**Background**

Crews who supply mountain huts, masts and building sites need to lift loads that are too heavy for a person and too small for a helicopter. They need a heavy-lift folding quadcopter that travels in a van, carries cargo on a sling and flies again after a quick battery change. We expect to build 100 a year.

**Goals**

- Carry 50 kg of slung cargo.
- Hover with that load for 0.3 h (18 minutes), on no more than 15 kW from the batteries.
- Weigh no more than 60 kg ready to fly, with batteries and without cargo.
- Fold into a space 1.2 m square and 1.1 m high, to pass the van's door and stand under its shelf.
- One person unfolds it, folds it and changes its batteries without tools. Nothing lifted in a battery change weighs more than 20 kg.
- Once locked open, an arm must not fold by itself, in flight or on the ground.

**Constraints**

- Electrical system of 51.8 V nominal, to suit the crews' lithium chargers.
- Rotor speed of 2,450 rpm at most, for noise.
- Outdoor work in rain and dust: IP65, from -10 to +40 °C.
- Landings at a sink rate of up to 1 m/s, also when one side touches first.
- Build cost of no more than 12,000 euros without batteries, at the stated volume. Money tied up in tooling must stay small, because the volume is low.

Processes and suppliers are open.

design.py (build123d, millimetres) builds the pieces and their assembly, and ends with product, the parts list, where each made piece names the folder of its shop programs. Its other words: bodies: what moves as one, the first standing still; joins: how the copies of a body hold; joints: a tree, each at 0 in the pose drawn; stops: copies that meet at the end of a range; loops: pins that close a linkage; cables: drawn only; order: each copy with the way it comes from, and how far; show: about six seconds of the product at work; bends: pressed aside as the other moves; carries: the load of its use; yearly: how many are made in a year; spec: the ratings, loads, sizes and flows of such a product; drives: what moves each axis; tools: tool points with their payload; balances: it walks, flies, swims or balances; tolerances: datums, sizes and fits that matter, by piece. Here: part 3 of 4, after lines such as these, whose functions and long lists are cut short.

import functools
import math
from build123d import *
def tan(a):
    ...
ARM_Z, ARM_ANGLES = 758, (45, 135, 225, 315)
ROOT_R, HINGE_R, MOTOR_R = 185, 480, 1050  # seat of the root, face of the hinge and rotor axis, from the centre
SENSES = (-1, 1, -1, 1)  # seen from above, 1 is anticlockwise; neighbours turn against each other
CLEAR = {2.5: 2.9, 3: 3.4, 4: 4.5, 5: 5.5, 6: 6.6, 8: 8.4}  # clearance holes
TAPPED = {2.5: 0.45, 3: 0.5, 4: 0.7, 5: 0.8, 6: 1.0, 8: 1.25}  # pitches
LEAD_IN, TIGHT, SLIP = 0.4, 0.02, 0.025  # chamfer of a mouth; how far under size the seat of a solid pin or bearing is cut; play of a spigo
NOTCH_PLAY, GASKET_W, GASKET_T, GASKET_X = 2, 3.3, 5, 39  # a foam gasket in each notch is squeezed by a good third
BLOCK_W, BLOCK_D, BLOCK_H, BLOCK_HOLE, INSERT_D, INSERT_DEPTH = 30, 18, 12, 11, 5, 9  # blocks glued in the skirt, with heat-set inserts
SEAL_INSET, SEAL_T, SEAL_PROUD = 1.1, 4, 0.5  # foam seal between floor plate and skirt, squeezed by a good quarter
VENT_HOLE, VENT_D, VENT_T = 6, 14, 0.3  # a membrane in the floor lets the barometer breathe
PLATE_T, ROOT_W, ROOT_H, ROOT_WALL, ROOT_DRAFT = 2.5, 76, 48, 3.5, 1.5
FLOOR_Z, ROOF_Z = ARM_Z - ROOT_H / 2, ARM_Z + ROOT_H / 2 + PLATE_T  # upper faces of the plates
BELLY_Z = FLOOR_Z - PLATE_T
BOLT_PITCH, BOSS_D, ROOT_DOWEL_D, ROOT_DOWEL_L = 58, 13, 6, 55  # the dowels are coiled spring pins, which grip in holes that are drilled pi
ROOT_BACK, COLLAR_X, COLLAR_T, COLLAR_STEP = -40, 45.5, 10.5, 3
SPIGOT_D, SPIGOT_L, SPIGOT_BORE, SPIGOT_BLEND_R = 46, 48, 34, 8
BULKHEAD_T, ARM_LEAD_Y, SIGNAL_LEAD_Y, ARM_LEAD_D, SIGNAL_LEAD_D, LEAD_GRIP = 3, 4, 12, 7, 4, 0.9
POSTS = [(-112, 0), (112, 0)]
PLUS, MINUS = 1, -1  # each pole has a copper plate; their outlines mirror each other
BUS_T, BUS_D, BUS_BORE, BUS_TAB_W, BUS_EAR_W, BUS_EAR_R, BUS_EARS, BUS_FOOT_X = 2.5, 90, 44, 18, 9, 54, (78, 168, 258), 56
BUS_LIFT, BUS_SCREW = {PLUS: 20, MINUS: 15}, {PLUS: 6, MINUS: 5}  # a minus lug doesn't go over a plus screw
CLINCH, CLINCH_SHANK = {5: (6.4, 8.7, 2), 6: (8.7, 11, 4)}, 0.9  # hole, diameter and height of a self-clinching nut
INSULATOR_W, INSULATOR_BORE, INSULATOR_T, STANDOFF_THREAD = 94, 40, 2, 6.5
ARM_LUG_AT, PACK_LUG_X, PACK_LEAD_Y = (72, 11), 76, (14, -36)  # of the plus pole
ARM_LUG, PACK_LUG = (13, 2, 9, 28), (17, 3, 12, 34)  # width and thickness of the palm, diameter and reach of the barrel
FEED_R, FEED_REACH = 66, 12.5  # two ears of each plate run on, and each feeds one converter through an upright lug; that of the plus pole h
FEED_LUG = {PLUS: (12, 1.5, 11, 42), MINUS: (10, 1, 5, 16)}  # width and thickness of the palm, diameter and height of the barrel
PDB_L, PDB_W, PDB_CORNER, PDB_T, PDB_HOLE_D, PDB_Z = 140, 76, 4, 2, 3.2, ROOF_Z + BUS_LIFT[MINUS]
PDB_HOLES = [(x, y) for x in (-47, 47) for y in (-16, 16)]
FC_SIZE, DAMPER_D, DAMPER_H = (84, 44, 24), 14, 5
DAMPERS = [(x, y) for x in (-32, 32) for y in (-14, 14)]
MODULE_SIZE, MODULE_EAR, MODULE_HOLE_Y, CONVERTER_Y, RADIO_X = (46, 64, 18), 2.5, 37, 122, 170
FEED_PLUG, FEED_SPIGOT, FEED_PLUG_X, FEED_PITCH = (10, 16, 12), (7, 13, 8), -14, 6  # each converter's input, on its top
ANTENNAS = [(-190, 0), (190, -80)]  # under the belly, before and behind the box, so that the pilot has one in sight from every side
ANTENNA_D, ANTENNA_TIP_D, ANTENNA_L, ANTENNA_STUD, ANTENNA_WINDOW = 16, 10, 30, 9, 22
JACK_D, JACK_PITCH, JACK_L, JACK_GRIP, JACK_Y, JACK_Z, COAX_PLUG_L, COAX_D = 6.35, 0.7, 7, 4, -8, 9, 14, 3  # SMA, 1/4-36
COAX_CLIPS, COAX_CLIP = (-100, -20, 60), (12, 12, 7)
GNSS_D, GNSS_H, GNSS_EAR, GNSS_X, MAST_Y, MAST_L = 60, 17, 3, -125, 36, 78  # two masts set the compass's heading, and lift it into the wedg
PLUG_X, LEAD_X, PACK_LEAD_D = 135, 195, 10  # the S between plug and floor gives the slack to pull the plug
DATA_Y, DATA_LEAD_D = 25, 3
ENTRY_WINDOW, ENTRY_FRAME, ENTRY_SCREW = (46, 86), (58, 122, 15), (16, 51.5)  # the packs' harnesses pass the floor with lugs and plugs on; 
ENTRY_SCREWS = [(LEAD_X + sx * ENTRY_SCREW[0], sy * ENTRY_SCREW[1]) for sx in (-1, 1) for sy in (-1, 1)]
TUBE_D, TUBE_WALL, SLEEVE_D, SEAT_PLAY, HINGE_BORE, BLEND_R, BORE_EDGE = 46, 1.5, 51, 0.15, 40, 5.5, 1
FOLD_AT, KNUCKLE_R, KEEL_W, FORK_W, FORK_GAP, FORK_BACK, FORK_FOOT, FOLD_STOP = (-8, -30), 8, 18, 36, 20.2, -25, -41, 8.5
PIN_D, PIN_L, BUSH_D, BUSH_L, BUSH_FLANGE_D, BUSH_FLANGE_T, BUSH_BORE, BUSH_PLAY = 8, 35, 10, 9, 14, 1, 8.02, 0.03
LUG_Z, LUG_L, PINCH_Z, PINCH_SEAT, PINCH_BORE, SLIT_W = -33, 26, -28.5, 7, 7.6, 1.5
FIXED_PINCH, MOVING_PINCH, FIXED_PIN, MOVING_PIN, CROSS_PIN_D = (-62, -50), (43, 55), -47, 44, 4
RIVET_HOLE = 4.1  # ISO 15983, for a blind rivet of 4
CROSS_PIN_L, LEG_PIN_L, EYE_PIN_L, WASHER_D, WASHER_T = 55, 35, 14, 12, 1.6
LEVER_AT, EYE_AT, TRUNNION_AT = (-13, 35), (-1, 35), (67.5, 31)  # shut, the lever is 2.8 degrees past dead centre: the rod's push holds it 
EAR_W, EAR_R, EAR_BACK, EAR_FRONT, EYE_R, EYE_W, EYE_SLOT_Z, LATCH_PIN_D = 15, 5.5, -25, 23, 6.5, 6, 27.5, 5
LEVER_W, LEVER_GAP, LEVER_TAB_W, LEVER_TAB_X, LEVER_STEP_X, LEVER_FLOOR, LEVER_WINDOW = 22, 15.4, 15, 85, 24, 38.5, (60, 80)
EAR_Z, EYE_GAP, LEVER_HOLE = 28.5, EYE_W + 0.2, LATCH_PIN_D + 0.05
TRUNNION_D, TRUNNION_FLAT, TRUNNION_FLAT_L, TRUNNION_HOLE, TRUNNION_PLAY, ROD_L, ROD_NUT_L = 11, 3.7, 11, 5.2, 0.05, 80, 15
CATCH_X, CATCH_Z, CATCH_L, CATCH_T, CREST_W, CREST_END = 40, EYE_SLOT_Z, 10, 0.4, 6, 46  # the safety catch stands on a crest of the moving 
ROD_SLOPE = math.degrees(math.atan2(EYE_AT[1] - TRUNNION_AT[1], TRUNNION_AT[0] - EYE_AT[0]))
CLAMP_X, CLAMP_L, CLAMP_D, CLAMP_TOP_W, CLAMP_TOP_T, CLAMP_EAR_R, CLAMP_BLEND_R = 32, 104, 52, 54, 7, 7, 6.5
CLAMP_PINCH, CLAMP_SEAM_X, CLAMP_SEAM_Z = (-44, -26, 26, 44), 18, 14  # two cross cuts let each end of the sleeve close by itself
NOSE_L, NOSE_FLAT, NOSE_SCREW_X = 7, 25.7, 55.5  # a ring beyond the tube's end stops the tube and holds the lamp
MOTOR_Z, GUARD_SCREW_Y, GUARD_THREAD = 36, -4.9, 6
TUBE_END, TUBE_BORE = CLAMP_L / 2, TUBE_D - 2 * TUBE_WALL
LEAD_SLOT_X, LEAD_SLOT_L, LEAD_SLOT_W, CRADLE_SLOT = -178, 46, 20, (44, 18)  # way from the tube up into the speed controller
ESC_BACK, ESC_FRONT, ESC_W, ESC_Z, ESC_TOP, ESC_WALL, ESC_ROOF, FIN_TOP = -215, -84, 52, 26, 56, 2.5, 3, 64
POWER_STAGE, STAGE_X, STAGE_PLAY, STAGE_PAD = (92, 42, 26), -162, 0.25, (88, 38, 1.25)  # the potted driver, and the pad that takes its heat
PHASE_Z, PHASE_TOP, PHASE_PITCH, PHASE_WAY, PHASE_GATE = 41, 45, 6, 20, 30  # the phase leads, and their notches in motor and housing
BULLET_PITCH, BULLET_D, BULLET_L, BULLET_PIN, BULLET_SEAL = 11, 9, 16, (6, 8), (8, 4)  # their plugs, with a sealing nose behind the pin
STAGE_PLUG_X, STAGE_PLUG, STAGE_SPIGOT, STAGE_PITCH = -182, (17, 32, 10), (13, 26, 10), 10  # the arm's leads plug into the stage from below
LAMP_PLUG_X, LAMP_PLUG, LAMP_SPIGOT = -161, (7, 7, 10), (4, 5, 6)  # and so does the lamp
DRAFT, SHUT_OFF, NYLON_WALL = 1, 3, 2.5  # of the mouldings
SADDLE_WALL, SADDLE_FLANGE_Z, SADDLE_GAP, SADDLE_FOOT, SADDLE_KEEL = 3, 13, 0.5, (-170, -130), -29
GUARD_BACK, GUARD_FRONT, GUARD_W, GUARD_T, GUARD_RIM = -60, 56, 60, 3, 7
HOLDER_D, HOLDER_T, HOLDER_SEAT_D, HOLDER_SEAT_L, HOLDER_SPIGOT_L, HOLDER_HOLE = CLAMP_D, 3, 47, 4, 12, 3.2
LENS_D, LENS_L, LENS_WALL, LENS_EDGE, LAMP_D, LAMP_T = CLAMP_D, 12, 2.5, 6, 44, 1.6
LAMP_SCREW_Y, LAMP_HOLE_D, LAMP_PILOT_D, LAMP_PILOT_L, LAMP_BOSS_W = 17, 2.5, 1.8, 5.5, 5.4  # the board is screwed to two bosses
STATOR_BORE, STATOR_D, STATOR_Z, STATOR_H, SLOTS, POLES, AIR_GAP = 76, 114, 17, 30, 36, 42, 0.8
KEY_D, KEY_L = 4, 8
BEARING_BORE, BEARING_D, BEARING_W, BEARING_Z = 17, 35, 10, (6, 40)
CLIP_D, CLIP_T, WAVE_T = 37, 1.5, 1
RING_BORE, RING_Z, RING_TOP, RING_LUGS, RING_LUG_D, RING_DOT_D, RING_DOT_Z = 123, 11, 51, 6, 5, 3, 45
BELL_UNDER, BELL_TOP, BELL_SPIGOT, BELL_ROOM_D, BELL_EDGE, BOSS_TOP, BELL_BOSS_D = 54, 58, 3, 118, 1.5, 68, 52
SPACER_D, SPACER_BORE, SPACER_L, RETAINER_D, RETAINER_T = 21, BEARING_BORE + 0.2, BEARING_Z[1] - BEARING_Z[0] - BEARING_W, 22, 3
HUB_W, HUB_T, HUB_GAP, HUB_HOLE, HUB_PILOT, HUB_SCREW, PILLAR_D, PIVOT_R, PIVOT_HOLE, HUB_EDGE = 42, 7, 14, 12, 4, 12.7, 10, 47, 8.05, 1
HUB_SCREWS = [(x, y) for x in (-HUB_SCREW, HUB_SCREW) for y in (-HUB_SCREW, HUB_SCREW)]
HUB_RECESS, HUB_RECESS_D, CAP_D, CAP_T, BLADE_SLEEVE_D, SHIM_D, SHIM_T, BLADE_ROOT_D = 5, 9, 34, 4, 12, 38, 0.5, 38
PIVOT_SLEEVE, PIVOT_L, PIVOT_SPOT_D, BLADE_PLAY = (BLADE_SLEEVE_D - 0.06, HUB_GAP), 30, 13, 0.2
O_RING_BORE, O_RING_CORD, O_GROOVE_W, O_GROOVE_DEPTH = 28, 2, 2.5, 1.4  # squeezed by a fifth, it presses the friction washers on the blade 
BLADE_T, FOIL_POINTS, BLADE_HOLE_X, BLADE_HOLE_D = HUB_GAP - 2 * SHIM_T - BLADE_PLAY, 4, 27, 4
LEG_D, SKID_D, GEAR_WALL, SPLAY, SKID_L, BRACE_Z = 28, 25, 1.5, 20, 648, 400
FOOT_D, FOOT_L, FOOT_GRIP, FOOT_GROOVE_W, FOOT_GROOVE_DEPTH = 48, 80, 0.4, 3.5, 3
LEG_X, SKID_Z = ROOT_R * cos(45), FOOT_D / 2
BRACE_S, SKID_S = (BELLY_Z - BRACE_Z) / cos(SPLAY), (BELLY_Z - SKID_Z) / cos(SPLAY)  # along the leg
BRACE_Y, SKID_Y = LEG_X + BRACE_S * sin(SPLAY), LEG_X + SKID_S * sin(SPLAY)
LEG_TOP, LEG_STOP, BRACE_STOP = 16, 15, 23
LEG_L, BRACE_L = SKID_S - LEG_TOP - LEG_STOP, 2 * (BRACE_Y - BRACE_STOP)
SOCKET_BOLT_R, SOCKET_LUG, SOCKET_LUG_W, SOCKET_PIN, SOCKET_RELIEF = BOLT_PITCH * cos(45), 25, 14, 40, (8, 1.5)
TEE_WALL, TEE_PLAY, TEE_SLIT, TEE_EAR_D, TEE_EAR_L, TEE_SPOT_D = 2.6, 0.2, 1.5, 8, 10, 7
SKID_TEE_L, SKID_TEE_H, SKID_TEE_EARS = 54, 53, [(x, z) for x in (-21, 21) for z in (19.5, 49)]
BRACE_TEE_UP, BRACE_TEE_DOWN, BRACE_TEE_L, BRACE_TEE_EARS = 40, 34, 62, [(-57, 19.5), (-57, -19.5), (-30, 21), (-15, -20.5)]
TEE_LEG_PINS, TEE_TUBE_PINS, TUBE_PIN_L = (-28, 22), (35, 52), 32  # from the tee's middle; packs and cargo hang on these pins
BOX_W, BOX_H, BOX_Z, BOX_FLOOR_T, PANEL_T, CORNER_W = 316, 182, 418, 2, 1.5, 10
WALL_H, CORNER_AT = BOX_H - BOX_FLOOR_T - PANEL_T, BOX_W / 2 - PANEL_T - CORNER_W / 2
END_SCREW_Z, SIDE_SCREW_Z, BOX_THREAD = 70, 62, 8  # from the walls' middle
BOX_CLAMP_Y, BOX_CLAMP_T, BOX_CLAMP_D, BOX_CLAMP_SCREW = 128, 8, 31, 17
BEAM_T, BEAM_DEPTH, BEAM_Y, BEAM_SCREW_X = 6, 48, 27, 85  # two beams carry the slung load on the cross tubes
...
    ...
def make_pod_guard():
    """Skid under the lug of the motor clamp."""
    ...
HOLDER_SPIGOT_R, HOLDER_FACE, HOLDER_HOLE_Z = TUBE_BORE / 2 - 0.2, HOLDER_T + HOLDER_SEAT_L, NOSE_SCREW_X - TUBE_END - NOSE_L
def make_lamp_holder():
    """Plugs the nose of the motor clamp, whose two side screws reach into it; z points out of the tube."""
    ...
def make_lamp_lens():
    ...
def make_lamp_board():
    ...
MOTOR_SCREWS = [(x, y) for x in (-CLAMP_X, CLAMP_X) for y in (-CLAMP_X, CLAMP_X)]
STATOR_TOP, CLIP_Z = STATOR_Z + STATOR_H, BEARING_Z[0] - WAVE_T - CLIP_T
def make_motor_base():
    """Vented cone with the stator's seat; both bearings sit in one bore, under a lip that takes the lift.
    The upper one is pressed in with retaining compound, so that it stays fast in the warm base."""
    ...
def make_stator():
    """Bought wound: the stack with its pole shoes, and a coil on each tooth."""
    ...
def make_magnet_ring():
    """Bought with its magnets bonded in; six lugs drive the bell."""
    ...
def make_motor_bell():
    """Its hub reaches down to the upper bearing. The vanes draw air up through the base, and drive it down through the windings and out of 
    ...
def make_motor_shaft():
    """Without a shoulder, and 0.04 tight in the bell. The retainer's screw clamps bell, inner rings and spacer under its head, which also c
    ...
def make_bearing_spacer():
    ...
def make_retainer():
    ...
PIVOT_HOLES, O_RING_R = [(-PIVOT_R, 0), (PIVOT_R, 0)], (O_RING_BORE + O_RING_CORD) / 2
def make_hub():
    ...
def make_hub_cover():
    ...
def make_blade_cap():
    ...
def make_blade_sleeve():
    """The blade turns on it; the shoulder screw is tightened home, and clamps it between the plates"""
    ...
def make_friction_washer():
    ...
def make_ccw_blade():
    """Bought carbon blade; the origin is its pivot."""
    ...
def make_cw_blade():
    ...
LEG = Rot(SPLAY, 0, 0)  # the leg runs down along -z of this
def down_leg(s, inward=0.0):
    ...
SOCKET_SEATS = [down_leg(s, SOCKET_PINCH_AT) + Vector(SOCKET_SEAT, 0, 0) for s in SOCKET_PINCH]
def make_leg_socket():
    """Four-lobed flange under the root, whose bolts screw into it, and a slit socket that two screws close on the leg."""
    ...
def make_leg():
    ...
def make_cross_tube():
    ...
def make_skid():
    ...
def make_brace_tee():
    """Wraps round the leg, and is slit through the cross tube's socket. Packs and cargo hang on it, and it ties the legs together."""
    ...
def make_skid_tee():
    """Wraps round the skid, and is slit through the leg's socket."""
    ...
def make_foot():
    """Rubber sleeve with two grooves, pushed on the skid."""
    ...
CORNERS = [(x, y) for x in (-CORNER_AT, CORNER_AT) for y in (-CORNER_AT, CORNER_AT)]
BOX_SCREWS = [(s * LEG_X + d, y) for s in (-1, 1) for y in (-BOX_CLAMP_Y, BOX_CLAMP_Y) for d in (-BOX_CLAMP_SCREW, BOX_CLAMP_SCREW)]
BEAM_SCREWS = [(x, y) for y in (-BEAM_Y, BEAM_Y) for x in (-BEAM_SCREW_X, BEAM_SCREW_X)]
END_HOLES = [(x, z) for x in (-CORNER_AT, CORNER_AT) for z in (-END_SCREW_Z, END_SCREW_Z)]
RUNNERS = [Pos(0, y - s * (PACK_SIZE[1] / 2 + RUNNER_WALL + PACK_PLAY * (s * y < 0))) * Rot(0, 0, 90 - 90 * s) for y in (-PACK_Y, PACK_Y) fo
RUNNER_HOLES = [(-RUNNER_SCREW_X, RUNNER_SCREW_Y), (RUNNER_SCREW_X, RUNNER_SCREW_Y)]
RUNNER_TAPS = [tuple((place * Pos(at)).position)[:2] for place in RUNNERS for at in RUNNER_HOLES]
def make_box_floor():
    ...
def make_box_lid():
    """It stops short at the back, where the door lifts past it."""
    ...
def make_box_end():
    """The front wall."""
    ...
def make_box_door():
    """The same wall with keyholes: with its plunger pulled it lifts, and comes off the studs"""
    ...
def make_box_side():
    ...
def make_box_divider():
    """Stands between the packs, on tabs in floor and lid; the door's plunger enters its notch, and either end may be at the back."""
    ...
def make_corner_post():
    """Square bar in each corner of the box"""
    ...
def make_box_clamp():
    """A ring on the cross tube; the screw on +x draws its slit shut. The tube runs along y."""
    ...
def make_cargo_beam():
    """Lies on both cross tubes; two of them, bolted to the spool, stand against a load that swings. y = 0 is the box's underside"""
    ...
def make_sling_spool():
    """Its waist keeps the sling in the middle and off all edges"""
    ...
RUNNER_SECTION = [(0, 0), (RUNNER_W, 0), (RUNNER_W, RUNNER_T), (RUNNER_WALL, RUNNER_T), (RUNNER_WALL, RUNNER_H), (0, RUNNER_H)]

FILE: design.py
def make_runner():
    """An angle with a ramp at each end; a pack slides in two of them with about 28 N"""
    end, top = RUNNER_L / 2, RUNNER_L / 2 - RUNNER_H / tan(RUNNER_RAMP)
    with BuildPart() as runner:
        with BuildSketch(Plane.YZ):
            Polygon(*RUNNER_SECTION, align=None)
        extrude(amount=end, both=True)
        with BuildSketch(Plane.XZ):
            Polygon((-end, 0), (end, 0), (top, RUNNER_H), (-top, RUNNER_H), align=None)
        extrude(amount=RUNNER_W, both=True, mode=Mode.INTERSECT)
        with Locations(*[(x, y, RUNNER_T) for x, y in RUNNER_HOLES]):
            CounterSinkHole(CLEAR[3] / 2, RUNNER_SINK_D / 2, RUNNER_T, counter_sink_angle=90)
    return runner.part


def pad(length, width, thickness):
    with BuildPart() as part:
        with BuildSketch():
            RectangleRounded(length, width, 2)
        extrude(amount=thickness)
    return part.part


def make_front_pad():
    return pad(*FRONT_PAD)


def ramped_pad(height):
    """Glued on y = 0; its ramp faces +x, where the pack comes from."""
    with BuildPart() as part:
        with BuildSketch():
            Polygon((0, 0), (RAMP_L + height / tan(RAMP_ANGLE), 0), (RAMP_L, height), (0, height), align=None)
        extrude(amount=RAMP_W)
    return part.part


def make_lid_pad():
    return ramped_pad(LID_PAD_H)


def make_side_pad():
    return ramped_pad(SIDE_PAD_H)


# ================================================================ bought parts
def screw(d, length, button=False):
    """ISO 4762 cap screw or ISO 7380 button screw."""
    head, key = ({3: 5.7, 4: 7.6, 6: 10.5}, {3: 2, 4: 2.5, 6: 4}) if button else ({2.5: 4.5, 3: 5.5, 4: 7, 5: 8.5, 6: 10, 8: 13}, {2.5: 2, 3: 2.5, 4: 3, 5: 4, 6: 5, 8: 6})
    r, high = head[d] / 2, d * (0.55 if button else 1)
    crown = [(r, 0.15 * high), (0.8 * r, 0.65 * high), (0.45 * r, high)] if button else [(r, 0.9 * high), (0.9 * r, high)]
    with BuildPart() as part:
        add(turned([(0, -length), (0.4 * d, -length), (d / 2, 0.1 * d - length), (d / 2, 0), (r, 0), *crown, (0, high)]))
        with BuildSketch(Plane.XY.offset(high)):
            RegularPolygon(key[d] / 2, 6, major_radius=False)
        extrude(amount=-0.55 * high, mode=CUT)
    return part.part


def nut(d, flats, high, collar=0.0):
    with BuildPart() as part:
        with BuildSketch():
            RegularPolygon(flats / 2, 6, major_radius=False)
        extrude(amount=high)
        if collar:
            Cylinder(0.46 * flats, collar, align=UP)
        Hole(d / 2, 2 * (high + collar))
    return part.part


def dowel(d, length):
    with BuildPart() as part:
        Cylinder(d / 2, length, align=UP)
        chamfer(part.edges().filter_by(GeomType.CIRCLE), d / 10)
    return part.part


def shoulder_screw(length):
    """ISO 7379, with a shoulder of 8 and 11 of M6."""
    with BuildPart() as part:
        add(turned([(0, 5.5), (6, 5.5), (6.5, 5), (6.5, 0), (PIN_D / 2 - 0.02, 0), (PIN_D / 2 - 0.02, -length), (3, -length), (3, -length - 11), (0, -length - 11)]))
        with BuildSketch(Plane.XY.offset(5.5)):
            RegularPolygon(2, 6, major_radius=False)
        extrude(amount=-3.3, mode=CUT)
    return part.part


def blind_rivet(grip):
    """ISO 15983, as set."""
    r = RIVET_HOLE / 2
    return turned([(0.9, 1.3), (2, 1.1), (4, 0.3), (4, 0), (r, 0), (r, -grip - 0.15), (r + 0.7, -grip - 0.8), (r + 0.5, -grip - 2), (r - 0.5, -grip - 2.8), (0, -grip - 2.8), (0, 0), (0.9, 0)])


def clinch_nut(size):
    hole, d, high = CLINCH[size]
    return turned([(size / 2, -CLINCH_SHANK), (hole / 2, -CLINCH_SHANK), (hole / 2, 0), (d / 2, 0), (d / 2, high), (size / 2, high)])


def make_latch_rod():
    """DIN 444 eye bolt, along x from its eye."""
    with BuildPart() as part:
        add([rod(12, (0, -EYE_W / 2, 0), (0, EYE_W / 2, 0)), rod(5, (0, 0, 0), (ROD_L, 0, 0))])
        add(across(LEVER_HOLE, 0), mode=CUT)
    return part.part


def make_safety_catch():
    """A spring clip that stands on z = 0; its legs lie 0.2 into the rod, and let it go at 25 N."""
    leg = [(0, 0), (6, 0), (6, 2.4), (2.45, 6.4), (3.9, 8.25), (3.6, 8.5), (1.9, 6.4), (5.6, 2.25), (5.6, CATCH_T), (0, CATCH_T)]
    with BuildPart() as clip:
        with BuildSketch(Plane.YZ):
            Polygon(*leg, align=None)
            mirror(about=Plane.YZ)
        extrude(amount=CATCH_L / 2, both=True)
        Cylinder(1.6, 2, mode=CUT)
    return clip.part


def make_circlip():
    with BuildPart() as clip:
        add(ring(CLIP_D, BEARING_D - 4.8, CLIP_T))
        add(brick((0, CLIP_D), (-4, 4), (0, CLIP_T)), mode=CUT)
    return clip.part


BULLETS = [(STAGE_X + POWER_STAGE[0] / 2, k * BULLET_PITCH, PHASE_Z) for k in (-1, 0, 1)]


def keyed(spigot, tight=0.0):
    """The spigot of a plug: square at one end and round at the other, so that it goes in one way only."""
    x, y = spigot[0] / 2 - tight, spigot[1] / 2 - tight
    return rounded([(-x, -y, x / 4), (x, -y, x / 4), (x, y, 7 * x / 8), (-x, y, 7 * x / 8)])


def socket_for(spigot):
    """The room for a plug that stands on z = 0."""
    return extrude(keyed(spigot, TIGHT), spigot[2] + 0.5, dir=(0, 0, -1), mode=Mode.PRIVATE)


def keyed_plug(size, corner, spigot):
    """Its body stands on z = 0."""
    with BuildPart() as plug:
        with BuildSketch():
            RectangleRounded(*size[:2], corner)
        extrude(amount=size[2])
        extrude(keyed(spigot), spigot[2], dir=(0, 0, -1))
    return plug.part


STAGE_Z = ESC_Z - NYLON_WALL
STAGE_SOCKET, LAMP_SOCKET = (Plane((x, 0, STAGE_Z), (0, 1, 0), (0, 0, -1)).location for x in (STAGE_PLUG_X, LAMP_PLUG_X))


def make_power_stage():
    """The sockets of arm and lamp are in a boss that sits in the cradle's slot; the phase sockets face the motor."""
    with BuildPart() as stage:
        with Locations((STAGE_X, 0, ESC_Z)):
            Box(*POWER_STAGE, align=UP)
        fillet(stage.edges().filter_by(Axis.Z), 4)
        with BuildSketch(Plane.XY.offset(ESC_Z)):
            with Locations((LEAD_SLOT_X, 0)):
                SlotOverall(CRADLE_SLOT[0] - 2 * STAGE_PLAY, CRADLE_SLOT[1] - 2 * STAGE_PLAY)
        extrude(amount=-NYLON_WALL)
        for d, depth in ((BULLET_PIN[0], BULLET_SEAL[1] + BULLET_PIN[1] + 1), BULLET_SEAL):
            add([rod(d - TIGHT, (x, y, z), (x - depth, y, z)) for x, y, z in BULLETS], mode=CUT)
        add([STAGE_SOCKET * socket_for(STAGE_SPIGOT), LAMP_SOCKET * socket_for(LAMP_SPIGOT)], mode=CUT)
    return stage.part


def make_phase_plug():
    r, seal, nose, tip = BULLET_PIN[0] / 2, BULLET_SEAL[0] / 2, -BULLET_SEAL[1], -BULLET_SEAL[1] - BULLET_PIN[1]
    return turned([(0, tip), (r - 1, tip), (r, tip + 1), (r, nose), (seal - LEAD_IN, nose), (seal, nose + LEAD_IN), (seal, 0), (BULLET_D / 2, 0), (BULLET_D / 2, BULLET_L - 3),
                   (r, BULLET_L), (0, BULLET_L)])


def lug(sizes, pole):
    """A crimped ring lug with its barrel in shrink sleeve; the lead enters from +x."""
    width, thickness, d, reach = sizes
    start = BUS_TAB_W / 2 + 2
    with BuildPart() as part:
        with BuildSketch():
            Circle(width / 2)
            Polygon((0, -width / 2), (start - 3, -width / 2), (start + 4, -d / 4), (start + 4, d / 4), (start - 3, width / 2), (0, width / 2), align=None)
            Circle(BUS_SCREW[pole] / 2 + 0.2, mode=CUT)
        extrude(amount=thickness)
        add(rod(d, (start, 0, d / 2 + 0.2), (reach, 0, d / 2 + 0.2)))
    return part.part


def feed_lug(pole):
    """A ring lug whose barrel stands upright on +x; the lead enters from above."""
    width, thickness, d, height = FEED_LUG[pole]
    with BuildPart() as part:
        with BuildSketch():
            add(hull([(0, 0, width / 2), (FEED_REACH, 0, d / 2 - 1)]))
            Circle(BUS_SCREW[pole] / 2 + 0.2, mode=CUT)
        extrude(amount=thickness)
        add(rod(d, (FEED_REACH, 0, 0), (FEED_REACH, 0, height)))
    return part.part


def standoff(length):
    """Its two threads are blind, so that it insulates."""
    with BuildPart() as part:
        with BuildSketch():
            RegularPolygon(3, 6, major_radius=False)
        extrude(amount=length)
        with Locations((0, 0, 0), (0, 0, length)):
            Cylinder(1.5, 2 * STANDOFF_THREAD, mode=CUT)
    return part.part


def module():
    """A potted box with two ears."""
    with BuildPart() as case:
        Box(*MODULE_SIZE, align=UP)
        fillet(case.edges().filter_by(Axis.Z), 4)
        with BuildSketch():
            SlotCenterToCenter(2 * MODULE_HOLE_Y, 10, rotation=90)
            with Locations((0, -MODULE_HOLE_Y), (0, MODULE_HOLE_Y)):
                Circle(CLEAR[2.5] / 2, mode=CUT)
        extrude(amount=MODULE_EAR)
    return case.part


FEED_SOCKET = Pos(FEED_PLUG_X, 0, MODULE_SIZE[2])
RADIO_JACKS = [[(s * (MODULE_SIZE[0] / 2 + reach), JACK_Y, JACK_Z) for reach in (0, JACK_L)] for s in (-1, 1)]  # foot and tip


def make_converter():
    with BuildPart() as converter:
        add(module())
        add(FEED_SOCKET * socket_for(FEED_SPIGOT), mode=CUT)
    return converter.part


def make_radio():
    with BuildPart() as radio:
        add(module())
        add([rod(JACK_D, foot, tip) for foot, tip in RADIO_JACKS])
    return radio.part


def make_antenna():
    """Its sealed foot lies under z = 0; its stud passes the plate and ends in a jack."""
    jack = ANTENNA_STUD + JACK_L
    return turned([(0, -ANTENNA_L), (ANTENNA_TIP_D / 2 - 2, -ANTENNA_L), (ANTENNA_TIP_D / 2, 2 - ANTENNA_L), (ANTENNA_D / 2, -4), (ANTENNA_D / 2, 0), (4, 0), (4, ANTENNA_STUD),
                   (JACK_D / 2, ANTENNA_STUD), (JACK_D / 2, jack), (0, jack)])


def make_coax_plug():
    """Its nut goes over a jack whose tip is z = 0."""
    with BuildPart() as plug:
        with BuildSketch(Plane.XY.offset(-JACK_GRIP)):
            RegularPolygon(4, 6, major_radius=False)
        extrude(amount=2 * JACK_GRIP)
        Cylinder(COAX_D / 2 + 1, COAX_PLUG_L, align=UP)
        add(rod(JACK_D, (0, 0, 0), (0, 0, -JACK_GRIP)), mode=CUT)
    return plug.part


def make_coax_clip():
    """The lead runs along x, and snaps in from above."""
    with BuildPart() as clip:
        add(pad(*COAX_CLIP[:2], 1.5))
        Box(COAX_CLIP[0] / 2, 2 * COAX_D, COAX_CLIP[2], align=UP)
        with BuildSketch(Plane.YZ):
            with Locations((0, COAX_CLIP[2] - COAX_D)):
                Circle(COAX_D / 2)
                Rectangle(0.8 * COAX_D, COAX_D, align=(Align.CENTER, Align.MIN))
        extrude(amount=COAX_CLIP[0], both=True, mode=CUT)
    return clip.part


def make_flight_controller():
    with BuildPart() as unit:
        Box(*FC_SIZE, align=UP)
        fillet(unit.edges().filter_by(Axis.Z), 4)
        chamfer(unit.faces().sort_by(Axis.Z)[-1].edges(), 2)
    return unit.part


def make_receiver():
    with BuildPart() as receiver:
        add(turned([(0, 0), (GNSS_D / 2, 0), (GNSS_D / 2, GNSS_H - 6), (GNSS_D / 2 - 8, GNSS_H), (0, GNSS_H)]))
        with BuildSketch():
            SlotCenterToCenter(2 * MAST_Y, 10, rotation=90)
            with Locations((0, -MAST_Y), (0, MAST_Y)):
                Circle(CLEAR[4] / 2, mode=CUT)
        extrude(amount=GNSS_EAR)
    return receiver.part


def make_entry_frame():
    """One half; it hangs under z = 0, and the two meet on x = 0, round the leads."""
    with BuildPart() as frame:
        with BuildSketch():
            RectangleRounded(*ENTRY_FRAME[:2], 6)
            split(bisect_by=Plane.YZ)
            for s in (-1, 1):
                with Locations(*[(0, s * y) for y in PACK_LEAD_Y]):
                    Circle(PACK_LEAD_D / 2, mode=CUT)
                with Locations((0, s * DATA_Y)):
                    Circle(DATA_LEAD_D / 2, mode=CUT)
                with Locations((ENTRY_SCREW[0], s * ENTRY_SCREW[1])):
                    Circle(CLEAR[4] / 2, mode=CUT)
        extrude(amount=-ENTRY_FRAME[2])
    return frame.part


def battery_pack(side):
    """One of a matched pair: its only socket is on top, beside the divider, and its handle is at the back."""
    back, middle = PACK_SIZE[0] / 2, PACK_SIZE[2] / 2
    with BuildPart() as pack:
        Box(*PACK_SIZE, align=UP)
        fillet(pack.edges(), PACK_EDGE)
        with BuildSketch(Plane.YZ.offset(back)):
            with Locations((0, middle)):
                RectangleRounded(*GRIP_SIZE[1:], 10)
        extrude(amount=-GRIP_SIZE[0], mode=CUT)
        add(rod(GRIP_BAR_D, *[(back - GRIP_BAR_D / 2 - 1, s * GRIP_SIZE[1] / 2, middle) for s in (-1, 1)]))
        add(Pos(PLUG_X - PACK_X, side * (PLUG_Y - PACK_Y), PACK_SIZE[2]) * socket_for(PLUG_SPIGOT), mode=CUT)
    return pack.part


def make_door_stud():
    """DIN 923 slotted shoulder screw; its shoulder stands on z = 0."""
    neck = PANEL_T + DOOR_PLAY
    with BuildPart() as stud:
        add(turned([(0, -STUD_THREAD), (1.5, -STUD_THREAD), (1.5, 0), (STUD_D / 2, 0), (STUD_D / 2, neck), (STUD_HEAD_D / 2, neck), (STUD_HEAD_D / 2, neck + STUD_HEAD_T - LEAD_IN),
                    (STUD_HEAD_D / 2 - LEAD_IN, neck + STUD_HEAD_T), (0, neck + STUD_HEAD_T)]))
        with Locations((0, 0, neck + STUD_HEAD_T)):
            Box(2 * STUD_HEAD_D, 0.8, 1.8, mode=CUT)
    return stud.part


def make_plunger_body():
    """Its knurled shank is clinched into the door, whose inner face is z = 0."""
    bore, r = PLUNGER_PIN_D / 2 + 0.05, (PLUNGER_HOLE + PLUNGER_KNURL) / 2
    return turned([(bore, 0), (r, 0), (r, PANEL_T), (r + 1.5, PANEL_T), (r + 1.5, PLUNGER_L), (bore, PLUNGER_L)])


def make_plunger_pin():
    r = PLUNGER_PIN_D / 2
    return turned([(0, -PLUNGER_REACH), (r - 1, -PLUNGER_REACH), (r, 1 - PLUNGER_REACH), (r, PLUNGER_L), (4, PLUNGER_L), (4, PLUNGER_L + 4), (8, PLUNGER_L + 6), (8, PLUNGER_L + 9), (0, PLUNGER_L + 10)])


# ================================================================ places
def facing(at, direction):
    """A place whose z points that way."""
    return Plane(at, z_dir=direction).location


PX, MX, PY, MY, PZ, MZ = (1, 0, 0), (-1, 0, 0), (0, 1, 0), (0, -1, 0), (0, 0, 1), (0, 0, -1)
WORLD = Location()
ARMS = [Pos(0, 0, ARM_Z) * Rot(0, 0, angle) for angle in ARM_ANGLES]
HINGES = [arm * Pos(HINGE_R, 0, 0) for arm in ARMS]
PODS = [arm * Pos(MOTOR_R, 0, 0) for arm in ARMS]
MOTORS = [pod * Pos(0, 0, MOTOR_Z) for pod in PODS]
LAMPS = [pod * Pos(TUBE_END + NOSE_L, 0, 0) * Rot(0, 90, 0) for pod in PODS]
HUBS = [motor * Pos(0, 0, BOSS_TOP) * Rot(0, 0, 90) for motor in MOTORS]
PIVOTS = [hub * Rot(0, 0, turn) * Pos(PIVOT_R, 0, HUB_T + SHIM_T + BLADE_T / 2) for hub in HUBS for turn in (0, 180)]
HUB_ENDS = [place * Pos(x, y) for place in HUBS for x, y in PIVOT_HOLES[::-1]]
CLAMPS = [pod * Pos(x, 0, 0) for pod in PODS for x in (-CLAMP_X, CLAMP_X)]
TRUNNIONS = [hinge * Pos(TRUNNION_AT[0], 0, TRUNNION_AT[1]) * Rot(0, ROD_SLOPE, 0) for hinge in HINGES]
LEG_TOPS = [Pos(sx * LEG_X, sy * LEG_X, BELLY_Z) * Rot(0, 0, 90 - 90 * sy) for sx in (-1, 1) for sy in (-1, 1)]
BRACE_TEES = [top * Pos(down_leg(BRACE_S)) for top in LEG_TOPS]
SKID_TEES = [top * LEG * Pos(0, 0, -SKID_S) for top in LEG_TOPS]
WALL_Z, WALL_AT = BOX_Z + BOX_FLOOR_T + WALL_H / 2, BOX_W / 2 - PANEL_T
ENDS = [Plane((s * WALL_AT, 0, WALL_Z), (0, s, 0), (s, 0, 0)).location for s in (-1, 1)]
SIDES = [Plane((0, s * WALL_AT, WALL_Z), (-s, 0, 0), (0, s, 0)).location for s in (-1, 1)]
DOOR, END_SCREWS = ENDS[1] * Pos(0, 0, DOOR_PLAY), [Pos(x, z, PANEL_T) for x, z in END_HOLES]
SIDE_SCREWS = [Pos(x, z, PANEL_T) for x in (-CORNER_AT, CORNER_AT) for z in (-SIDE_SCREW_Z, SIDE_SCREW_Z)]
BUS_Z = {pole: FLOOR_Z + lift for pole, lift in BUS_LIFT.items()}
ON_BUS = {pole: Pos(0, 0, z + BUS_T) for pole, z in BUS_Z.items()}
LUGS = {pole: [(ON_BUS[pole] * place, sizes) for places, sizes in ((ARM_LUGS, ARM_LUG), (PACK_LUGS, PACK_LUG), (FEED_LUGS, FEED_LUG[pole])) for place in places[pole]]
        for pole in (PLUS, MINUS)}
JACKS = [RADIO * facing(tip, Vector(tip) - Vector(foot)) for foot, tip in RADIO_JACKS] + [Pos(x, y, BELLY_Z + ANTENNA_STUD + JACK_L) for x, y in ANTENNAS]
DOWEL_Z = ARM_Z - ROOT_DOWEL_L / 2
BULKHEADS = [arm * Pos(ROOT_R + ROOT_BACK - BULKHEAD_T / 2, 0, 0) * Rot(0, turn, 0) * Plane.YZ.offset(-BULKHEAD_T / 2).location for arm in ARMS for turn in (0, 180)]
BOARD_TOP, PACK_TOP, SPOOL_Z = PDB_Z + PDB_T, PACK_Z + PACK_SIZE[2], BOX_Z - SPOOL_DROP
FC_Z, LAMP_Z, GNSS_Z = BOARD_TOP + DAMPER_H, HOLDER_FACE, ROOF_Z + MAST_L
STANDOFF_SCREWS = [(BUS_FEET[MINUS] + BUS_FEET[PLUS], BELLY_Z, MZ), *[(BUS_FEET[pole], BUS_Z[pole] + BUS_T, PZ) for pole in (MINUS, PLUS)],
                   (PDB_HOLES, ROOF_Z - PLATE_T, MZ), (PDB_HOLES, BOARD_TOP, PZ)]

if __name__ == "__main__":
    root, post, web, block, fixed, moving, bush = make_arm_root(), make_post(), make_shear_web(), make_hood_block(), make_fixed_half(), make_moving_half(), make_hinge_bush()

    lever, trunnion, arm_tube, clamp, housing, cradle = make_latch_lever(), make_trunnion(), make_arm_tube(), make_motor_clamp(), make_esc_housing(), make_esc_cradle()
    saddle, guard, holder, lens, lamp, base = make_esc_saddle(), make_pod_guard(), make_lamp_holder(), make_lamp_lens(), make_lamp_board(), make_motor_base()
    stator, magnets, bell, shaft, spacer, retainer = make_stator(), make_magnet_ring(), make_motor_bell(), make_motor_shaft(), make_bearing_spacer(), make_retainer()
    hub, cover, cap, sleeve, shim, ccw, cw = make_hub(), make_hub_cover(), make_blade_cap(), make_blade_sleeve(), make_friction_washer(), make_ccw_blade(), make_cw_blade()
    socket, leg, cross, skid, brace_tee, skid_tee, foot = make_leg_socket(), make_leg(), make_cross_tube(), make_skid(), make_brace_tee(), make_skid_tee(), make_foot()
    side, corner, box_clamp, runner, beam = make_box_side(), make_corner_post(), make_box_clamp(), make_runner(), make_cargo_beam()
    front_pad, lid_pad, side_pad = make_front_pad(), make_lid_pad(), make_side_pad()
    shoulder, pivot_bolt, latch_rod, circlip, stage, bullet = shoulder_screw(PIN_L), shoulder_screw(PIVOT_L), make_latch_rod(), make_circlip(), make_power_stage(), make_phase_plug()
    converter, stud, mast, guide, stage_pad = make_converter(), make_door_stud(), make_mast(), make_cable_guide(), pad(*STAGE_PAD)
    plug, feed_plug = keyed_plug(PLUG_SIZE, 4, PLUG_SPIGOT), keyed_plug(FEED_PLUG, 2, FEED_SPIGOT)
    stage_plug, lamp_plug = keyed_plug(STAGE_PLUG, 8, STAGE_SPIGOT), keyed_plug(LAMP_PLUG, 3, LAMP_SPIGOT)
    antenna, coax_plug, coax_clip, entry_frame, fuse_lug, return_lug = make_antenna(), make_coax_plug(), make_coax_clip(), make_entry_frame(), feed_lug(PLUS), feed_lug(MINUS)
    low_standoff, tall_standoff, m4x25, nut4, thin_nut8 = standoff(BUS_LIFT[MINUS]), standoff(BUS_LIFT[PLUS]), screw(4, 25), nut(4, 7, 3.2, 5), nut(8, 13, 4)
    arm_lug, pack_lug = ({pole: lug(sizes, pole) for pole in (PLUS, MINUS)} for sizes in (ARM_LUG, PACK_LUG))
    bus_nut, bus_screw = {pole: clinch_nut(size) for pole, size in BUS_SCREW.items()}, {pole: screw(size, 12) for pole, size in BUS_SCREW.items()}
    root_rivet, tube_rivet = (blind_rivet((SLEEVE_D - bore) / 2) for bore in (SPIGOT_BORE, TUBE_BORE))
    m3x8, m3x16, m4x8, m6x16 = (screw(*size, button=True) for size in ((3, 8), (3, 16), (4, 8), (6, 16)))
    module_screw, tee_screw, m3x20, m4x12, m4x16, m5x16, m5x35, m6x65 = (screw(*size) for size in ((2.5, 5), (3, 16), (3, 20), (4, 12), (4, 16), (5, 16), (5, 35), (6, 65)))
    nut3, long_nut5, thin_nut5, nut6 = nut(3, 5.5, 2.4, 4), nut(5, 8, ROD_NUT_L), nut(5, 8, 2.5), nut(6, 10, 5.2, 7)
    cross_pin, leg_pin, tube_pin = (ring(CROSS_PIN_D, 2.4, length, LEAD_IN) for length in (CROSS_PIN_L, LEG_PIN_L, TUBE_PIN_L))
    lever_pin, eye_pin, key, root_dowel, dowel_seal = dowel(LATCH_PIN_D, LEVER_W), dowel(LATCH_PIN_D, EYE_PIN_L), dowel(KEY_D, KEY_L), make_root_dowel(), make_dowel_seal()
    outer_ring, inner_ring, wave = ring(BEARING_D, 23.2, BEARING_W, 0.3), ring(22.8, BEARING_BORE, BEARING_W), ring(BEARING_D - 0.4, 28, WAVE_T)
    catch, m3x4, gasket, bulkhead = make_safety_catch(), screw(3, 4, button=True), make_root_gasket(), make_root_bulkhead()
    washer, damper, o_ring = ring(WASHER_D, 6.4, WASHER_T), dowel(DAMPER_D, DAMPER_H), Torus(O_RING_R, O_RING_CORD / 2)
    insert, runner_screw = turned([(2, 0), (2.5, 0), (2.5, -6), (2, -6)]), turned([(0, -6), (1.2, -6), (1.5, -5.7), (1.5, 1.5 - RUNNER_HEAD_D / 2), (RUNNER_HEAD_D / 2, 0), (0, 0)])
    lamp_screw = turned([(0, -6.5), (0.2, -6.5), (1.1, -4.7), (1.1, 0), (2.1, 0), (2.1, 1), (1.4, 1.8), (0, 1.8)])

    assembly = Compound(children=[
        Pos(0, 0, BELLY_Z) * make_floor_plate(),  # Floor plate-1
        Pos(0, 0, ROOF_Z - PLATE_T) * make_roof_plate(),  # Roof plate-1
        Location() * make_hood(),  # Hood-1
        Pos(0, 0, FLOOR_Z + SEAL_PROUD - SEAL_T) * make_hood_seal(),  # Hood seal-1
        *[place * block for place in block_places()],  # Hood block
        *[place * facing((-BLOCK_HOLE, 0, 0), MZ) * insert for place in block_places()],  # Hood insert
        *[place * facing((-BLOCK_HOLE, 0, -PLATE_T), MZ) * m4x8 for place in block_places()],  # Hood screw, nylon patch
        *[arm * Pos(ROOT_R, 0, 0) * root for arm in ARMS],  # Arm root
        *[arm * Plane.YZ.offset(ROOT_R + GASKET_X).location * gasket for arm in ARMS],  # Root gasket
        *[place * bulkhead for place in BULKHEADS],  # Root bulkhead
        *[Pos(x, y, DOWEL_Z) * root_dowel for x, y in PLATE_DOWELS],  # Root dowel
        *[Pos(x, y, BELLY_Z) * dowel_seal for x, y in PLATE_DOWELS],  # Dowel seal
        Pos(0, 0, FLOOR_Z) * turned([(0, 0), (VENT_D / 2, 0), (VENT_D / 2, VENT_T), (0, VENT_T)]),  # Vent-1
        *[arm * Pos(ROOT_R + x, y, ROOF_Z - ARM_Z) * m6x65 for arm in ARMS for x, y in ROOT_BOLTS],  # Root bolt, thread lock
        *[Pos(x, y, FLOOR_Z) * post for x, y in POSTS],  # Post
        *[facing((x, y, z), way) * m4x12 for z, way in ((BELLY_Z, MZ), (ROOF_Z, PZ)) for x, y in POSTS],  # Post screw, thread lock
        *[place * web for place in WEBS],  # Shear web
        *[facing((x, y, z), way) * m4x12 for z, way in ((BELLY_Z, MZ), (ROOF_Z, PZ)) for x, y in WEB_SCREWS],  # Web screw, thread lock

        Pos(0, 0, BUS_Z[PLUS]) * make_plus_bus(),  # Plus bus-1
        Pos(0, 0, BUS_Z[MINUS]) * make_minus_bus(),  # Minus bus-1
        ON_BUS[MINUS] * make_bus_insulator(),  # Bus insulator-1
        *[place * facing((0, 0, -BUS_T), MZ) * bus_nut[PLUS] for place, sizes in LUGS[PLUS]],  # Plus nut
        *[place * facing((0, 0, -BUS_T), MZ) * bus_nut[MINUS] for place, sizes in LUGS[MINUS]],  # Minus nut
        *[ON_BUS[PLUS] * place * arm_lug[PLUS] for place in ARM_LUGS[PLUS]],  # Arm lug plus
        *[ON_BUS[MINUS] * place * arm_lug[MINUS] for place in ARM_LUGS[MINUS]],  # Arm lug minus
        *[ON_BUS[PLUS] * place * pack_lug[PLUS] for place in PACK_LUGS[PLUS]],  # Pack lug plus
        *[ON_BUS[MINUS] * place * pack_lug[MINUS] for place in PACK_LUGS[MINUS]],  # Pack lug minus
        *[ON_BUS[PLUS] * place * fuse_lug for place in FEED_LUGS[PLUS]],  # Feed fuse
        *[ON_BUS[MINUS] * place * return_lug for place in FEED_LUGS[MINUS]],  # Feed lug
        *[place * Pos(0, 0, sizes[1]) * bus_screw[PLUS] for place, sizes in LUGS[PLUS]],  # Plus screw, thread lock
        *[place * Pos(0, 0, sizes[1]) * bus_screw[MINUS] for place, sizes in LUGS[MINUS]],  # Minus screw, thread lock
        *[Pos(x, y, z) * low_standoff for places, z in ((BUS_FEET[MINUS], FLOOR_Z), (PDB_HOLES, ROOF_Z)) for x, y in places],  # Standoff
        *[Pos(x, y, FLOOR_Z) * tall_standoff for x, y in BUS_FEET[PLUS]],  # Tall standoff
        *[facing((x, y, z), way) * m3x8 for places, z, way in STANDOFF_SCREWS for x, y in places],  # Standoff screw, thread lock
        Pos(0, 0, PDB_Z) * make_distribution_board(),  # Distribution board-1
        *[Pos(x, y, BOARD_TOP) * damper for x, y in DAMPERS],  # Damper
        Pos(0, 0, FC_Z) * make_flight_controller(),  # Flight controller-1
        *[Pos(x, y, ROOF_Z) * mast for x, y in MASTS],  # Mast
        *[facing((x, y, z), way) * m4x12 for z, way in ((ROOF_Z - PLATE_T, MZ), (GNSS_Z + GNSS_EAR, PZ)) for x, y in MASTS],  # Mast screw, nylon patch
        Pos(GNSS_X, 0, GNSS_Z) * make_receiver(),  # Satellite receiver-1
        *[place * converter for place in CONVERTERS],  # Converter
        *[place * FEED_SOCKET * feed_plug for place in CONVERTERS],  # Converter plug
        RADIO * make_radio(),  # Radio-1
        *[Pos(x, y, ROOF_Z + MODULE_EAR) * module_screw for x, y in ROOF_TAPS],  # Module screw, nylon patch
        *[Pos(x, y, BELLY_Z) * antenna for x, y in ANTENNAS],  # Antenna
        *[Pos(x, y, FLOOR_Z) * thin_nut8 for x, y in ANTENNAS],  # Antenna nut, thread lock
        *[place * coax_plug for place in JACKS],  # Coax plug
        *[Pos(x, JACK_Y, ROOF_Z) * coax_clip for x in COAX_CLIPS],  # Coax clip
        *[Pos(LEAD_X, 0, BELLY_Z) * Rot(0, 0, turn) * entry_frame for turn in (180, 0)],  # Entry frame
        *[facing((x, y, BELLY_Z - ENTRY_FRAME[2]), MZ) * m4x25 for x, y in ENTRY_SCREWS],  # Entry screw
        *[Pos(x, y, FLOOR_Z) * nut4 for x, y in ENTRY_SCREWS],  # Entry nut

        *[hinge * fixed for hinge in HINGES],  # Fixed hinge half
        *[hinge * moving for hinge in HINGES],  # Moving hinge half
        *[hinge * facing((FOLD_AT[0], way[1] * KEEL_W / 2, FOLD_AT[1]), way) * bush for hinge in HINGES for way in (PY, MY)],  # Hinge bush
        *[hinge * facing((FOLD_AT[0], FORK_W / 2, FOLD_AT[1]), PY) * shoulder for hinge in HINGES],  # Hinge pin
        *[hinge * facing((FOLD_AT[0], -FORK_W / 2, FOLD_AT[1]), MY) * washer for hinge in HINGES],  # Hinge washer
        *[hinge * facing((FOLD_AT[0], -FORK_W / 2 - WASHER_T, FOLD_AT[1]), MY) * nut6 for hinge in HINGES],  # Hinge nut
        *[hinge * facing((x, PINCH_SEAT, PINCH_Z), PY) * m4x16 for hinge in HINGES for x in FIXED_PINCH + MOVING_PINCH],  # Hinge pinch screw, thread lock
        *[hinge * facing((FIXED_PIN, way[1] * SLEEVE_D / 2, 0), way) * root_rivet for hinge in HINGES for way in (PY, MY)],  # Root rivet
        *[hinge * facing((MOVING_PIN, way[1] * SLEEVE_D / 2, 0), way) * tube_rivet for hinge in HINGES for way in (PY, MY)],  # Tube rivet
        *[hinge * facing((0, 0, 0), way) * guide for hinge in HINGES for way in (MX, PX)],  # Cable guide
        *[hinge * lever for hinge in HINGES],  # Latch lever
        *[hinge * Pos(CATCH_X, 0, CATCH_Z) * catch for hinge in HINGES],  # Safety catch
        *[hinge * Pos(CATCH_X, 0, CATCH_Z + CATCH_T) * m3x4 for hinge in HINGES],  # Catch screw, thread lock
        *[hinge * facing((LEVER_AT[0], -LEVER_W / 2, LEVER_AT[1]), PY) * lever_pin for hinge in HINGES],  # Lever pin
        *[hinge * facing((EYE_AT[0], -EYE_PIN_L / 2, EYE_AT[1]), PY) * eye_pin for hinge in HINGES],  # Eye pin
        *[hinge * Pos(EYE_AT[0], 0, EYE_AT[1]) * Rot(0, ROD_SLOPE, 0) * latch_rod for hinge in HINGES],  # Latch rod
        *[place * Rot(90, 0, 0) * trunnion for place in TRUNNIONS],  # Trunnion
        *[place * Pos(-TRUNNION_FLAT, 0, 0) * Rot(0, -90, 0) * Rot(0, 0, 30) * long_nut5 for place in TRUNNIONS],  # Rod nut
        *[place * Pos(TRUNNION_FLAT, 0, 0) * Rot(0, 90, 0) * Rot(0, 0, 30) * thin_nut5 for place in TRUNNIONS],  # Lock nut, thread lock
        *[arm * Pos(TUBE_X, 0, 0) * arm_tube for arm in ARMS],  # Arm tube

        *[pod * clamp for pod in PODS],  # Motor clamp
        *[pod * facing((x, PINCH_SEAT, PINCH_Z), PY) * m4x16 for pod in PODS for x in CLAMP_PINCH],  # Clamp screw, thread lock
        *[place * facing((0, -CROSS_PIN_L / 2, 0), PY) * cross_pin for place in CLAMPS],  # Cross pin
        *[pod * guard for pod in PODS],  # Pod guard
        *[place * facing((0, GUARD_SCREW_Y, LUG_Z - GUARD_T), MZ) * m3x8 for place in CLAMPS],  # Guard screw, thread lock
        *[pod * housing for pod in PODS],  # ESC housing
        *[pod * stage for pod in PODS],  # ESC power stage
        *[pod * Pos(STAGE_X, 0, ESC_Z + POWER_STAGE[2]) * stage_pad for pod in PODS],  # Thermal pad
        *[pod * facing(at, PX) * bullet for pod in PODS for at in BULLETS],  # Phase plug
        *[pod * STAGE_SOCKET * stage_plug for pod in PODS],  # Stage plug
        *[pod * LAMP_SOCKET * lamp_plug for pod in PODS],  # Lamp plug
        *[pod * cradle for pod in PODS],  # ESC cradle
        *[pod * saddle for pod in PODS],  # ESC saddle
        *[pod * facing((x, y, SADDLE_FLANGE_Z), MZ) * m3x20 for pod in PODS for x, y in ESC_SCREWS],  # Saddle screw, thread lock
        *[place * holder for place in LAMPS],  # Lamp holder
        *[pod * facing((NOSE_SCREW_X, way[1] * NOSE_FLAT, 0), way) * m3x8 for pod in PODS for way in (PY, MY)],  # Holder screw, nylon patch
        *[place * Pos(0, 0, LAMP_Z) * lamp for place in LAMPS],  # Lamp board
        *[place * Pos(0, y, LAMP_Z + LAMP_T) * lamp_screw for place in LAMPS for y in (-LAMP_SCREW_Y, LAMP_SCREW_Y)],  # Lamp screw
        *[place * Pos(0, 0, HOLDER_T) * lens for place in LAMPS],  # Lamp lens

        *[motor * base for motor in MOTORS],  # Motor base
        *[motor * facing((x, y, -CLAMP_TOP_T), MZ) * m5x16 for motor in MOTORS for x, y in MOTOR_SCREWS],  # Motor screw, thread lock
        *[motor * Pos(0, 0, STATOR_Z) * stator for motor in MOTORS],  # Motor stator
        *[motor * Pos(STATOR_BORE / 2, 0, STATOR_TOP - KEY_L) * key for motor in MOTORS],  # Stator key
        *[motor * Pos(0, 0, z) * outer_ring for motor in MOTORS for z in BEARING_Z],  # Bearing outer ring
        *[motor * Pos(0, 0, z) * inner_ring for motor in MOTORS for z in BEARING_Z],  # Bearing inner ring
        *[motor * Pos(0, 0, CLIP_Z + CLIP_T) * wave for motor in MOTORS],  # Wave spring
        *[motor * Pos(0, 0, CLIP_Z) * circlip for motor in MOTORS],  # Circlip
        *[motor * Pos(0, 0, BEARING_Z[0] + BEARING_W) * spacer for motor in MOTORS],  # Bearing spacer
        *[motor * Pos(0, 0, RING_Z) * magnets for motor in MOTORS],  # Motor rotor
        *[motor * bell for motor in MOTORS],  # Motor bell
        *[motor * shaft for motor in MOTORS],  # Motor shaft
        *[motor * Pos(0, 0, BEARING_Z[0] - RETAINER_T) * retainer for motor in MOTORS],  # Retainer
        *[motor * facing((0, 0, BEARING_Z[0] - RETAINER_T), MZ) * m6x16 for motor in MOTORS],  # Retainer screw, thread lock

        *[place * hub for place in HUBS],  # Propeller hub
        *[place * Pos(0, 0, HUB_T + HUB_GAP) * cover for place in HUBS],  # Hub cover
        *[place * Pos(x, y, 2 * HUB_T + HUB_GAP - HUB_RECESS) * m5x35 for place in HUBS for x, y in HUB_SCREWS],  # Hub screw, thread lock
        *[place * ccw for k, place in enumerate(PIVOTS) if SENSES[k // 2] > 0],  # Propeller blade CCW
        *[place * cw for k, place in enumerate(PIVOTS) if SENSES[k // 2] < 0],  # Propeller blade CW
        *[place * Pos(0, 0, HUB_T) * sleeve for place in HUB_ENDS],  # Pivot sleeve
        *[place * Pos(0, 0, z) * shim for place in PIVOTS for z in (-BLADE_T / 2 - SHIM_T, BLADE_T / 2)],  # Friction washer
        *[place * Pos(0, 0, BLADE_T / 2 + SHIM_T + (BLADE_PLAY + O_GROOVE_DEPTH) / 2) * o_ring for place in PIVOTS],  # Pivot O-ring
        *[place * Pos(0, 0, 2 * HUB_T + HUB_GAP) * cap for place in HUB_ENDS],  # Pivot cap
        *[place * Pos(0, 0, 2 * HUB_T + HUB_GAP + CAP_T) * pivot_bolt for place in HUB_ENDS],  # Pivot bolt
        *[place * washer for place in HUB_ENDS],  # Pivot washer
        *[place * facing((0, 0, 0), MZ) * nut6 for place in HUB_ENDS],  # Pivot nut

        *[top * socket for top in LEG_TOPS],  # Leg socket
        *[top * facing(seat, PX) * m4x12 for top in LEG_TOPS for seat in SOCKET_SEATS],  # Socket screw, thread lock
        *[top * facing(down_leg(SOCKET_PIN) - Vector(LEG_PIN_L / 2, 0, 0), PX) * leg_pin for top in LEG_TOPS],  # Leg pin
        *[top * LEG * Pos(0, 0, -LEG_TOP) * Rot(0, 90, 0) * Rot(90, 0, 0) * leg for top in LEG_TOPS],  # Leg
        *[Pos(s * LEG_X, -BRACE_L / 2, BRACE_Z) * Rot(0, 0, 90) * cross for s in (-1, 1)],  # Cross tube
        *[Pos(-SKID_L / 2, s * SKID_Y, SKID_Z) * skid for s in (-1, 1)],  # Skid

        *[place * brace_tee for place in BRACE_TEES],  # Brace tee
        *[place * facing(down_leg(s) - Vector(LEG_PIN_L / 2, 0, 0), PX) * leg_pin for place in BRACE_TEES for s in TEE_LEG_PINS],  # Tee leg pin
        *[place * facing((-TUBE_PIN_L / 2, -y, 0), PX) * tube_pin for place in BRACE_TEES for y in TEE_TUBE_PINS],  # Tee tube pin
        *[place * skid_tee for place in SKID_TEES],  # Skid tee
        *[place * facing((TEE_EAR_L / 2, y, z), PX) * tee_screw for place in BRACE_TEES for y, z in BRACE_TEE_EARS],  # Tee screw
        *[place * facing((x, -TEE_EAR_L / 2, z), MY) * tee_screw for place in SKID_TEES for x, z in SKID_TEE_EARS],  # Tee screw
        *[place * facing((-TEE_EAR_L / 2, y, z), MX) * nut3 for place in BRACE_TEES for y, z in BRACE_TEE_EARS],  # Tee nut
        *[place * facing((x, TEE_EAR_L / 2, z), PY) * nut3 for place in SKID_TEES for x, z in SKID_TEE_EARS],  # Tee nut
        *[facing((sx * (SKID_L / 2 - FOOT_L), sy * SKID_Y, SKID_Z), (sx, 0, 0)) * foot for sx in (-1, 1) for sy in (-1, 1)],  # Foot

        *[Pos(sx * LEG_X, sy * BOX_CLAMP_Y, BRACE_Z) * Rot(0, 0, 90 + 90 * sx) * box_clamp for sx in (-1, 1) for sy in (-1, 1)],  # Box clamp
        *[Pos(0, s * BEAM_Y + BEAM_T / 2, BOX_Z) * Rot(90, 0, 0) * beam for s in (-1, 1)],  # Cargo beam
        facing((0, 0, SPOOL_Z), PY) * make_sling_spool(),  # Sling spool-1
        facing((0, -BEAM_Y - BEAM_T / 2, SPOOL_Z), MY) * screw(8, 75),  # Spool bolt-1
        facing((0, BEAM_Y + BEAM_T / 2, SPOOL_Z), PY) * nut(8, 13, 6.8, 9.2),  # Spool nut-1
        Pos(0, 0, BOX_Z) * make_box_floor(),  # Box floor-1
        Pos(0, 0, BOX_Z + BOX_H - PANEL_T) * make_box_lid(),  # Box lid-1
        ENDS[0] * make_box_end(),  # Box front-1
        DOOR * make_box_door(),  # Box door-1
        DOOR * make_plunger_body(),  # Plunger body-1
        DOOR * make_plunger_pin(),  # Plunger pin-1
        *[place * side for place in SIDES],  # Box side
        Pos(0, PANEL_T / 2, WALL_Z) * Rot(90, 0, 0) * make_box_divider(),  # Box divider-1
        *[Pos(x, y, WALL_Z) * corner for x, y in CORNERS],  # Corner post
        *[facing((x, y, z), way) * m3x8 for z, way in ((BOX_Z, MZ), (BOX_Z + BOX_H, PZ)) for x, y in CORNERS],  # Box screw, thread lock
        *[place * at * m3x8 for place, screws in ((ENDS[0], END_SCREWS), (SIDES[0], SIDE_SCREWS), (SIDES[1], SIDE_SCREWS)) for at in screws],  # Box screw, thread lock
        *[Pos(x, y, BOX_Z + BOX_FLOOR_T) * m3x8 for x, y in BEAM_SCREWS],  # Box screw, thread lock
        *[Pos(x, y, BOX_Z + BOX_FLOOR_T) * m3x16 for x, y in BOX_SCREWS],  # Box clamp screw, thread lock
        *[ENDS[1] * Pos(x, z) * stud for x, z in END_HOLES],  # Door stud, thread lock
        *[Pos(0, 0, BOX_Z + BOX_FLOOR_T) * place * runner for place in RUNNERS],  # Runner
        *[Pos(x, y, PACK_Z - (RUNNER_SINK_D - RUNNER_HEAD_D) / 2) * runner_screw for x, y in RUNNER_TAPS],  # Runner screw, nylon patch
        *[ENDS[0] * Pos(x, y, -FRONT_PAD[2]) * front_pad for x, y in FRONT_PADS],  # Front pad
        *[Plane((RAMP_X, s * LID_PAD_Y - RAMP_W / 2, BOX_Z + BOX_H - PANEL_T), PX, PY).location * lid_pad for s in (-1, 1)],  # Lid pad
        *[Plane((RAMP_X, s * WALL_AT, WALL_Z + s * RAMP_W / 2), PX, (0, 0, -s)).location * side_pad for s in (-1, 1)],  # Side pad
        Pos(PACK_X, -PACK_Y, PACK_Z) * battery_pack(-1),  # Battery pack left-1
        Pos(PACK_X, PACK_Y, PACK_Z) * battery_pack(1),  # Battery pack right-1
        *[Pos(PLUG_X, s * PLUG_Y, PACK_TOP) * plug for s in (-1, 1)],  # Battery plug
    ])


# ================================================================ product
def spot(place, x=0.0, y=0.0, z=0.0):
    return [round(v, 3) for v in (place * Pos(x, y, z)).position]


def way(place, direction):
    return [round(v, 5) for v in (place * Pos(direction)).position - place.position]


def of(name, k, each=1):
    """The copies of a piece that belong to the k-th arm, leg or side."""
    return [f"{name}-{k * each + i + 1}" for i in range(each)]


def one(name, k):
    return f"{name}-{k + 1}"


def put(copies, direction, travel, place=WORLD):
    return {"put": [copies] if isinstance(copies, str) else copies, "from": way(place, direction), "travel": travel}


def group(name, first, *steps):
    return {"group": name, "steps": [{"put": [first]}, *steps]}


def blades(k):
    return of("Propeller blade CCW" if SENSES[k] > 0 else "Propeller blade CW", k // 2, 2)


def made(folder, material, finish, **more):
    return {"folder": folder, "material": material, "finish": finish, **more}


def bought(name, finish=None, **more):
    return {"bought": name, **({"finish": finish} if finish else {}), **more}


def thread(male, d, start, end):
    return {"male": male, "d": d, "pitch": TAPPED[d], "from": start, "to": end}


def sma(male, start, end):
    return {"male": male, "d": JACK_D, "pitch": JACK_PITCH, "from": list(start), "to": list(end)}


BLACK, CARBON, NYLON = "#262729 anodised aluminium", "#37383b anodised aluminium", "#2f3032 plastic"
BRIGHT, DARK, FLAKE, SILVER = "stainless steel", "blackened stainless steel", "black zinc flake steel", "zinc flake steel"
AL60, AL70, WEAVE = "aluminium 6061-T6", "aluminium 7075-T6", "#37383b plastic"
PIECES = {
    "Floor plate": made("floor_plate", AL70, CARBON), "Roof plate": made("roof_plate", AL70, CARBON), "Hood": made("hood", "ASA", "#404144 plastic"),
    "Hood seal": made("hood_seal", "foam", "black rubber"), "Hood block": made("hood_block", "ASA", NYLON), "Arm root": made("arm_root", "aluminium A356", "#37383b paint"),
    "Root gasket": made("root_gasket", "foam", "black rubber"), "Root bulkhead": made("root_bulkhead", "rubber EPDM", "black rubber"), "Shear web": made("shear_web", AL60, BLACK),
    "Post": made("post", AL60, "aluminium"), "Mast": made("mast", AL60, "aluminium"), "Distribution board": made("distribution_board", "FR4", "blue plastic"),
    "Plus bus": made("plus_bus", "copper", "tin"), "Minus bus": made("minus_bus", "copper", "tin"), "Bus insulator": made("bus_insulator", "phenolic laminate", NYLON),
    "Fixed hinge half": made("fixed_half", AL70, BLACK), "Moving hinge half": made("moving_half", AL70, BLACK), "Hinge bush": made("hinge_bush", "phosphor bronze", "bronze"),
    "Latch lever": made("latch_lever", AL70, CARBON), "Trunnion": made("trunnion", "stainless steel 303", BRIGHT), "Cable guide": made("cable_guide", "PA12", NYLON),
    "Motor clamp": made("motor_clamp", AL60, BLACK), "Pod guard": made("pod_guard", "PA12", NYLON), "ESC housing": made("esc_housing", AL60, BLACK),
    "ESC cradle": made("esc_cradle", "PA6-GF30", NYLON), "ESC saddle": made("esc_saddle", "PA6-GF30", NYLON), "Lamp holder": made("lamp_holder", "PA6-GF30", NYLON),
    "Lamp board": made("lamp_board", "FR4", "white plastic"), "Lamp lens": made("lamp_lens", "acrylic", "#b9bec4 plastic"),
    "Motor base": made("motor_base", AL60, BLACK), "Motor bell": made("motor_bell", AL70, BLACK), "Motor shaft": made("motor_shaft", "stainless steel 420", BRIGHT),
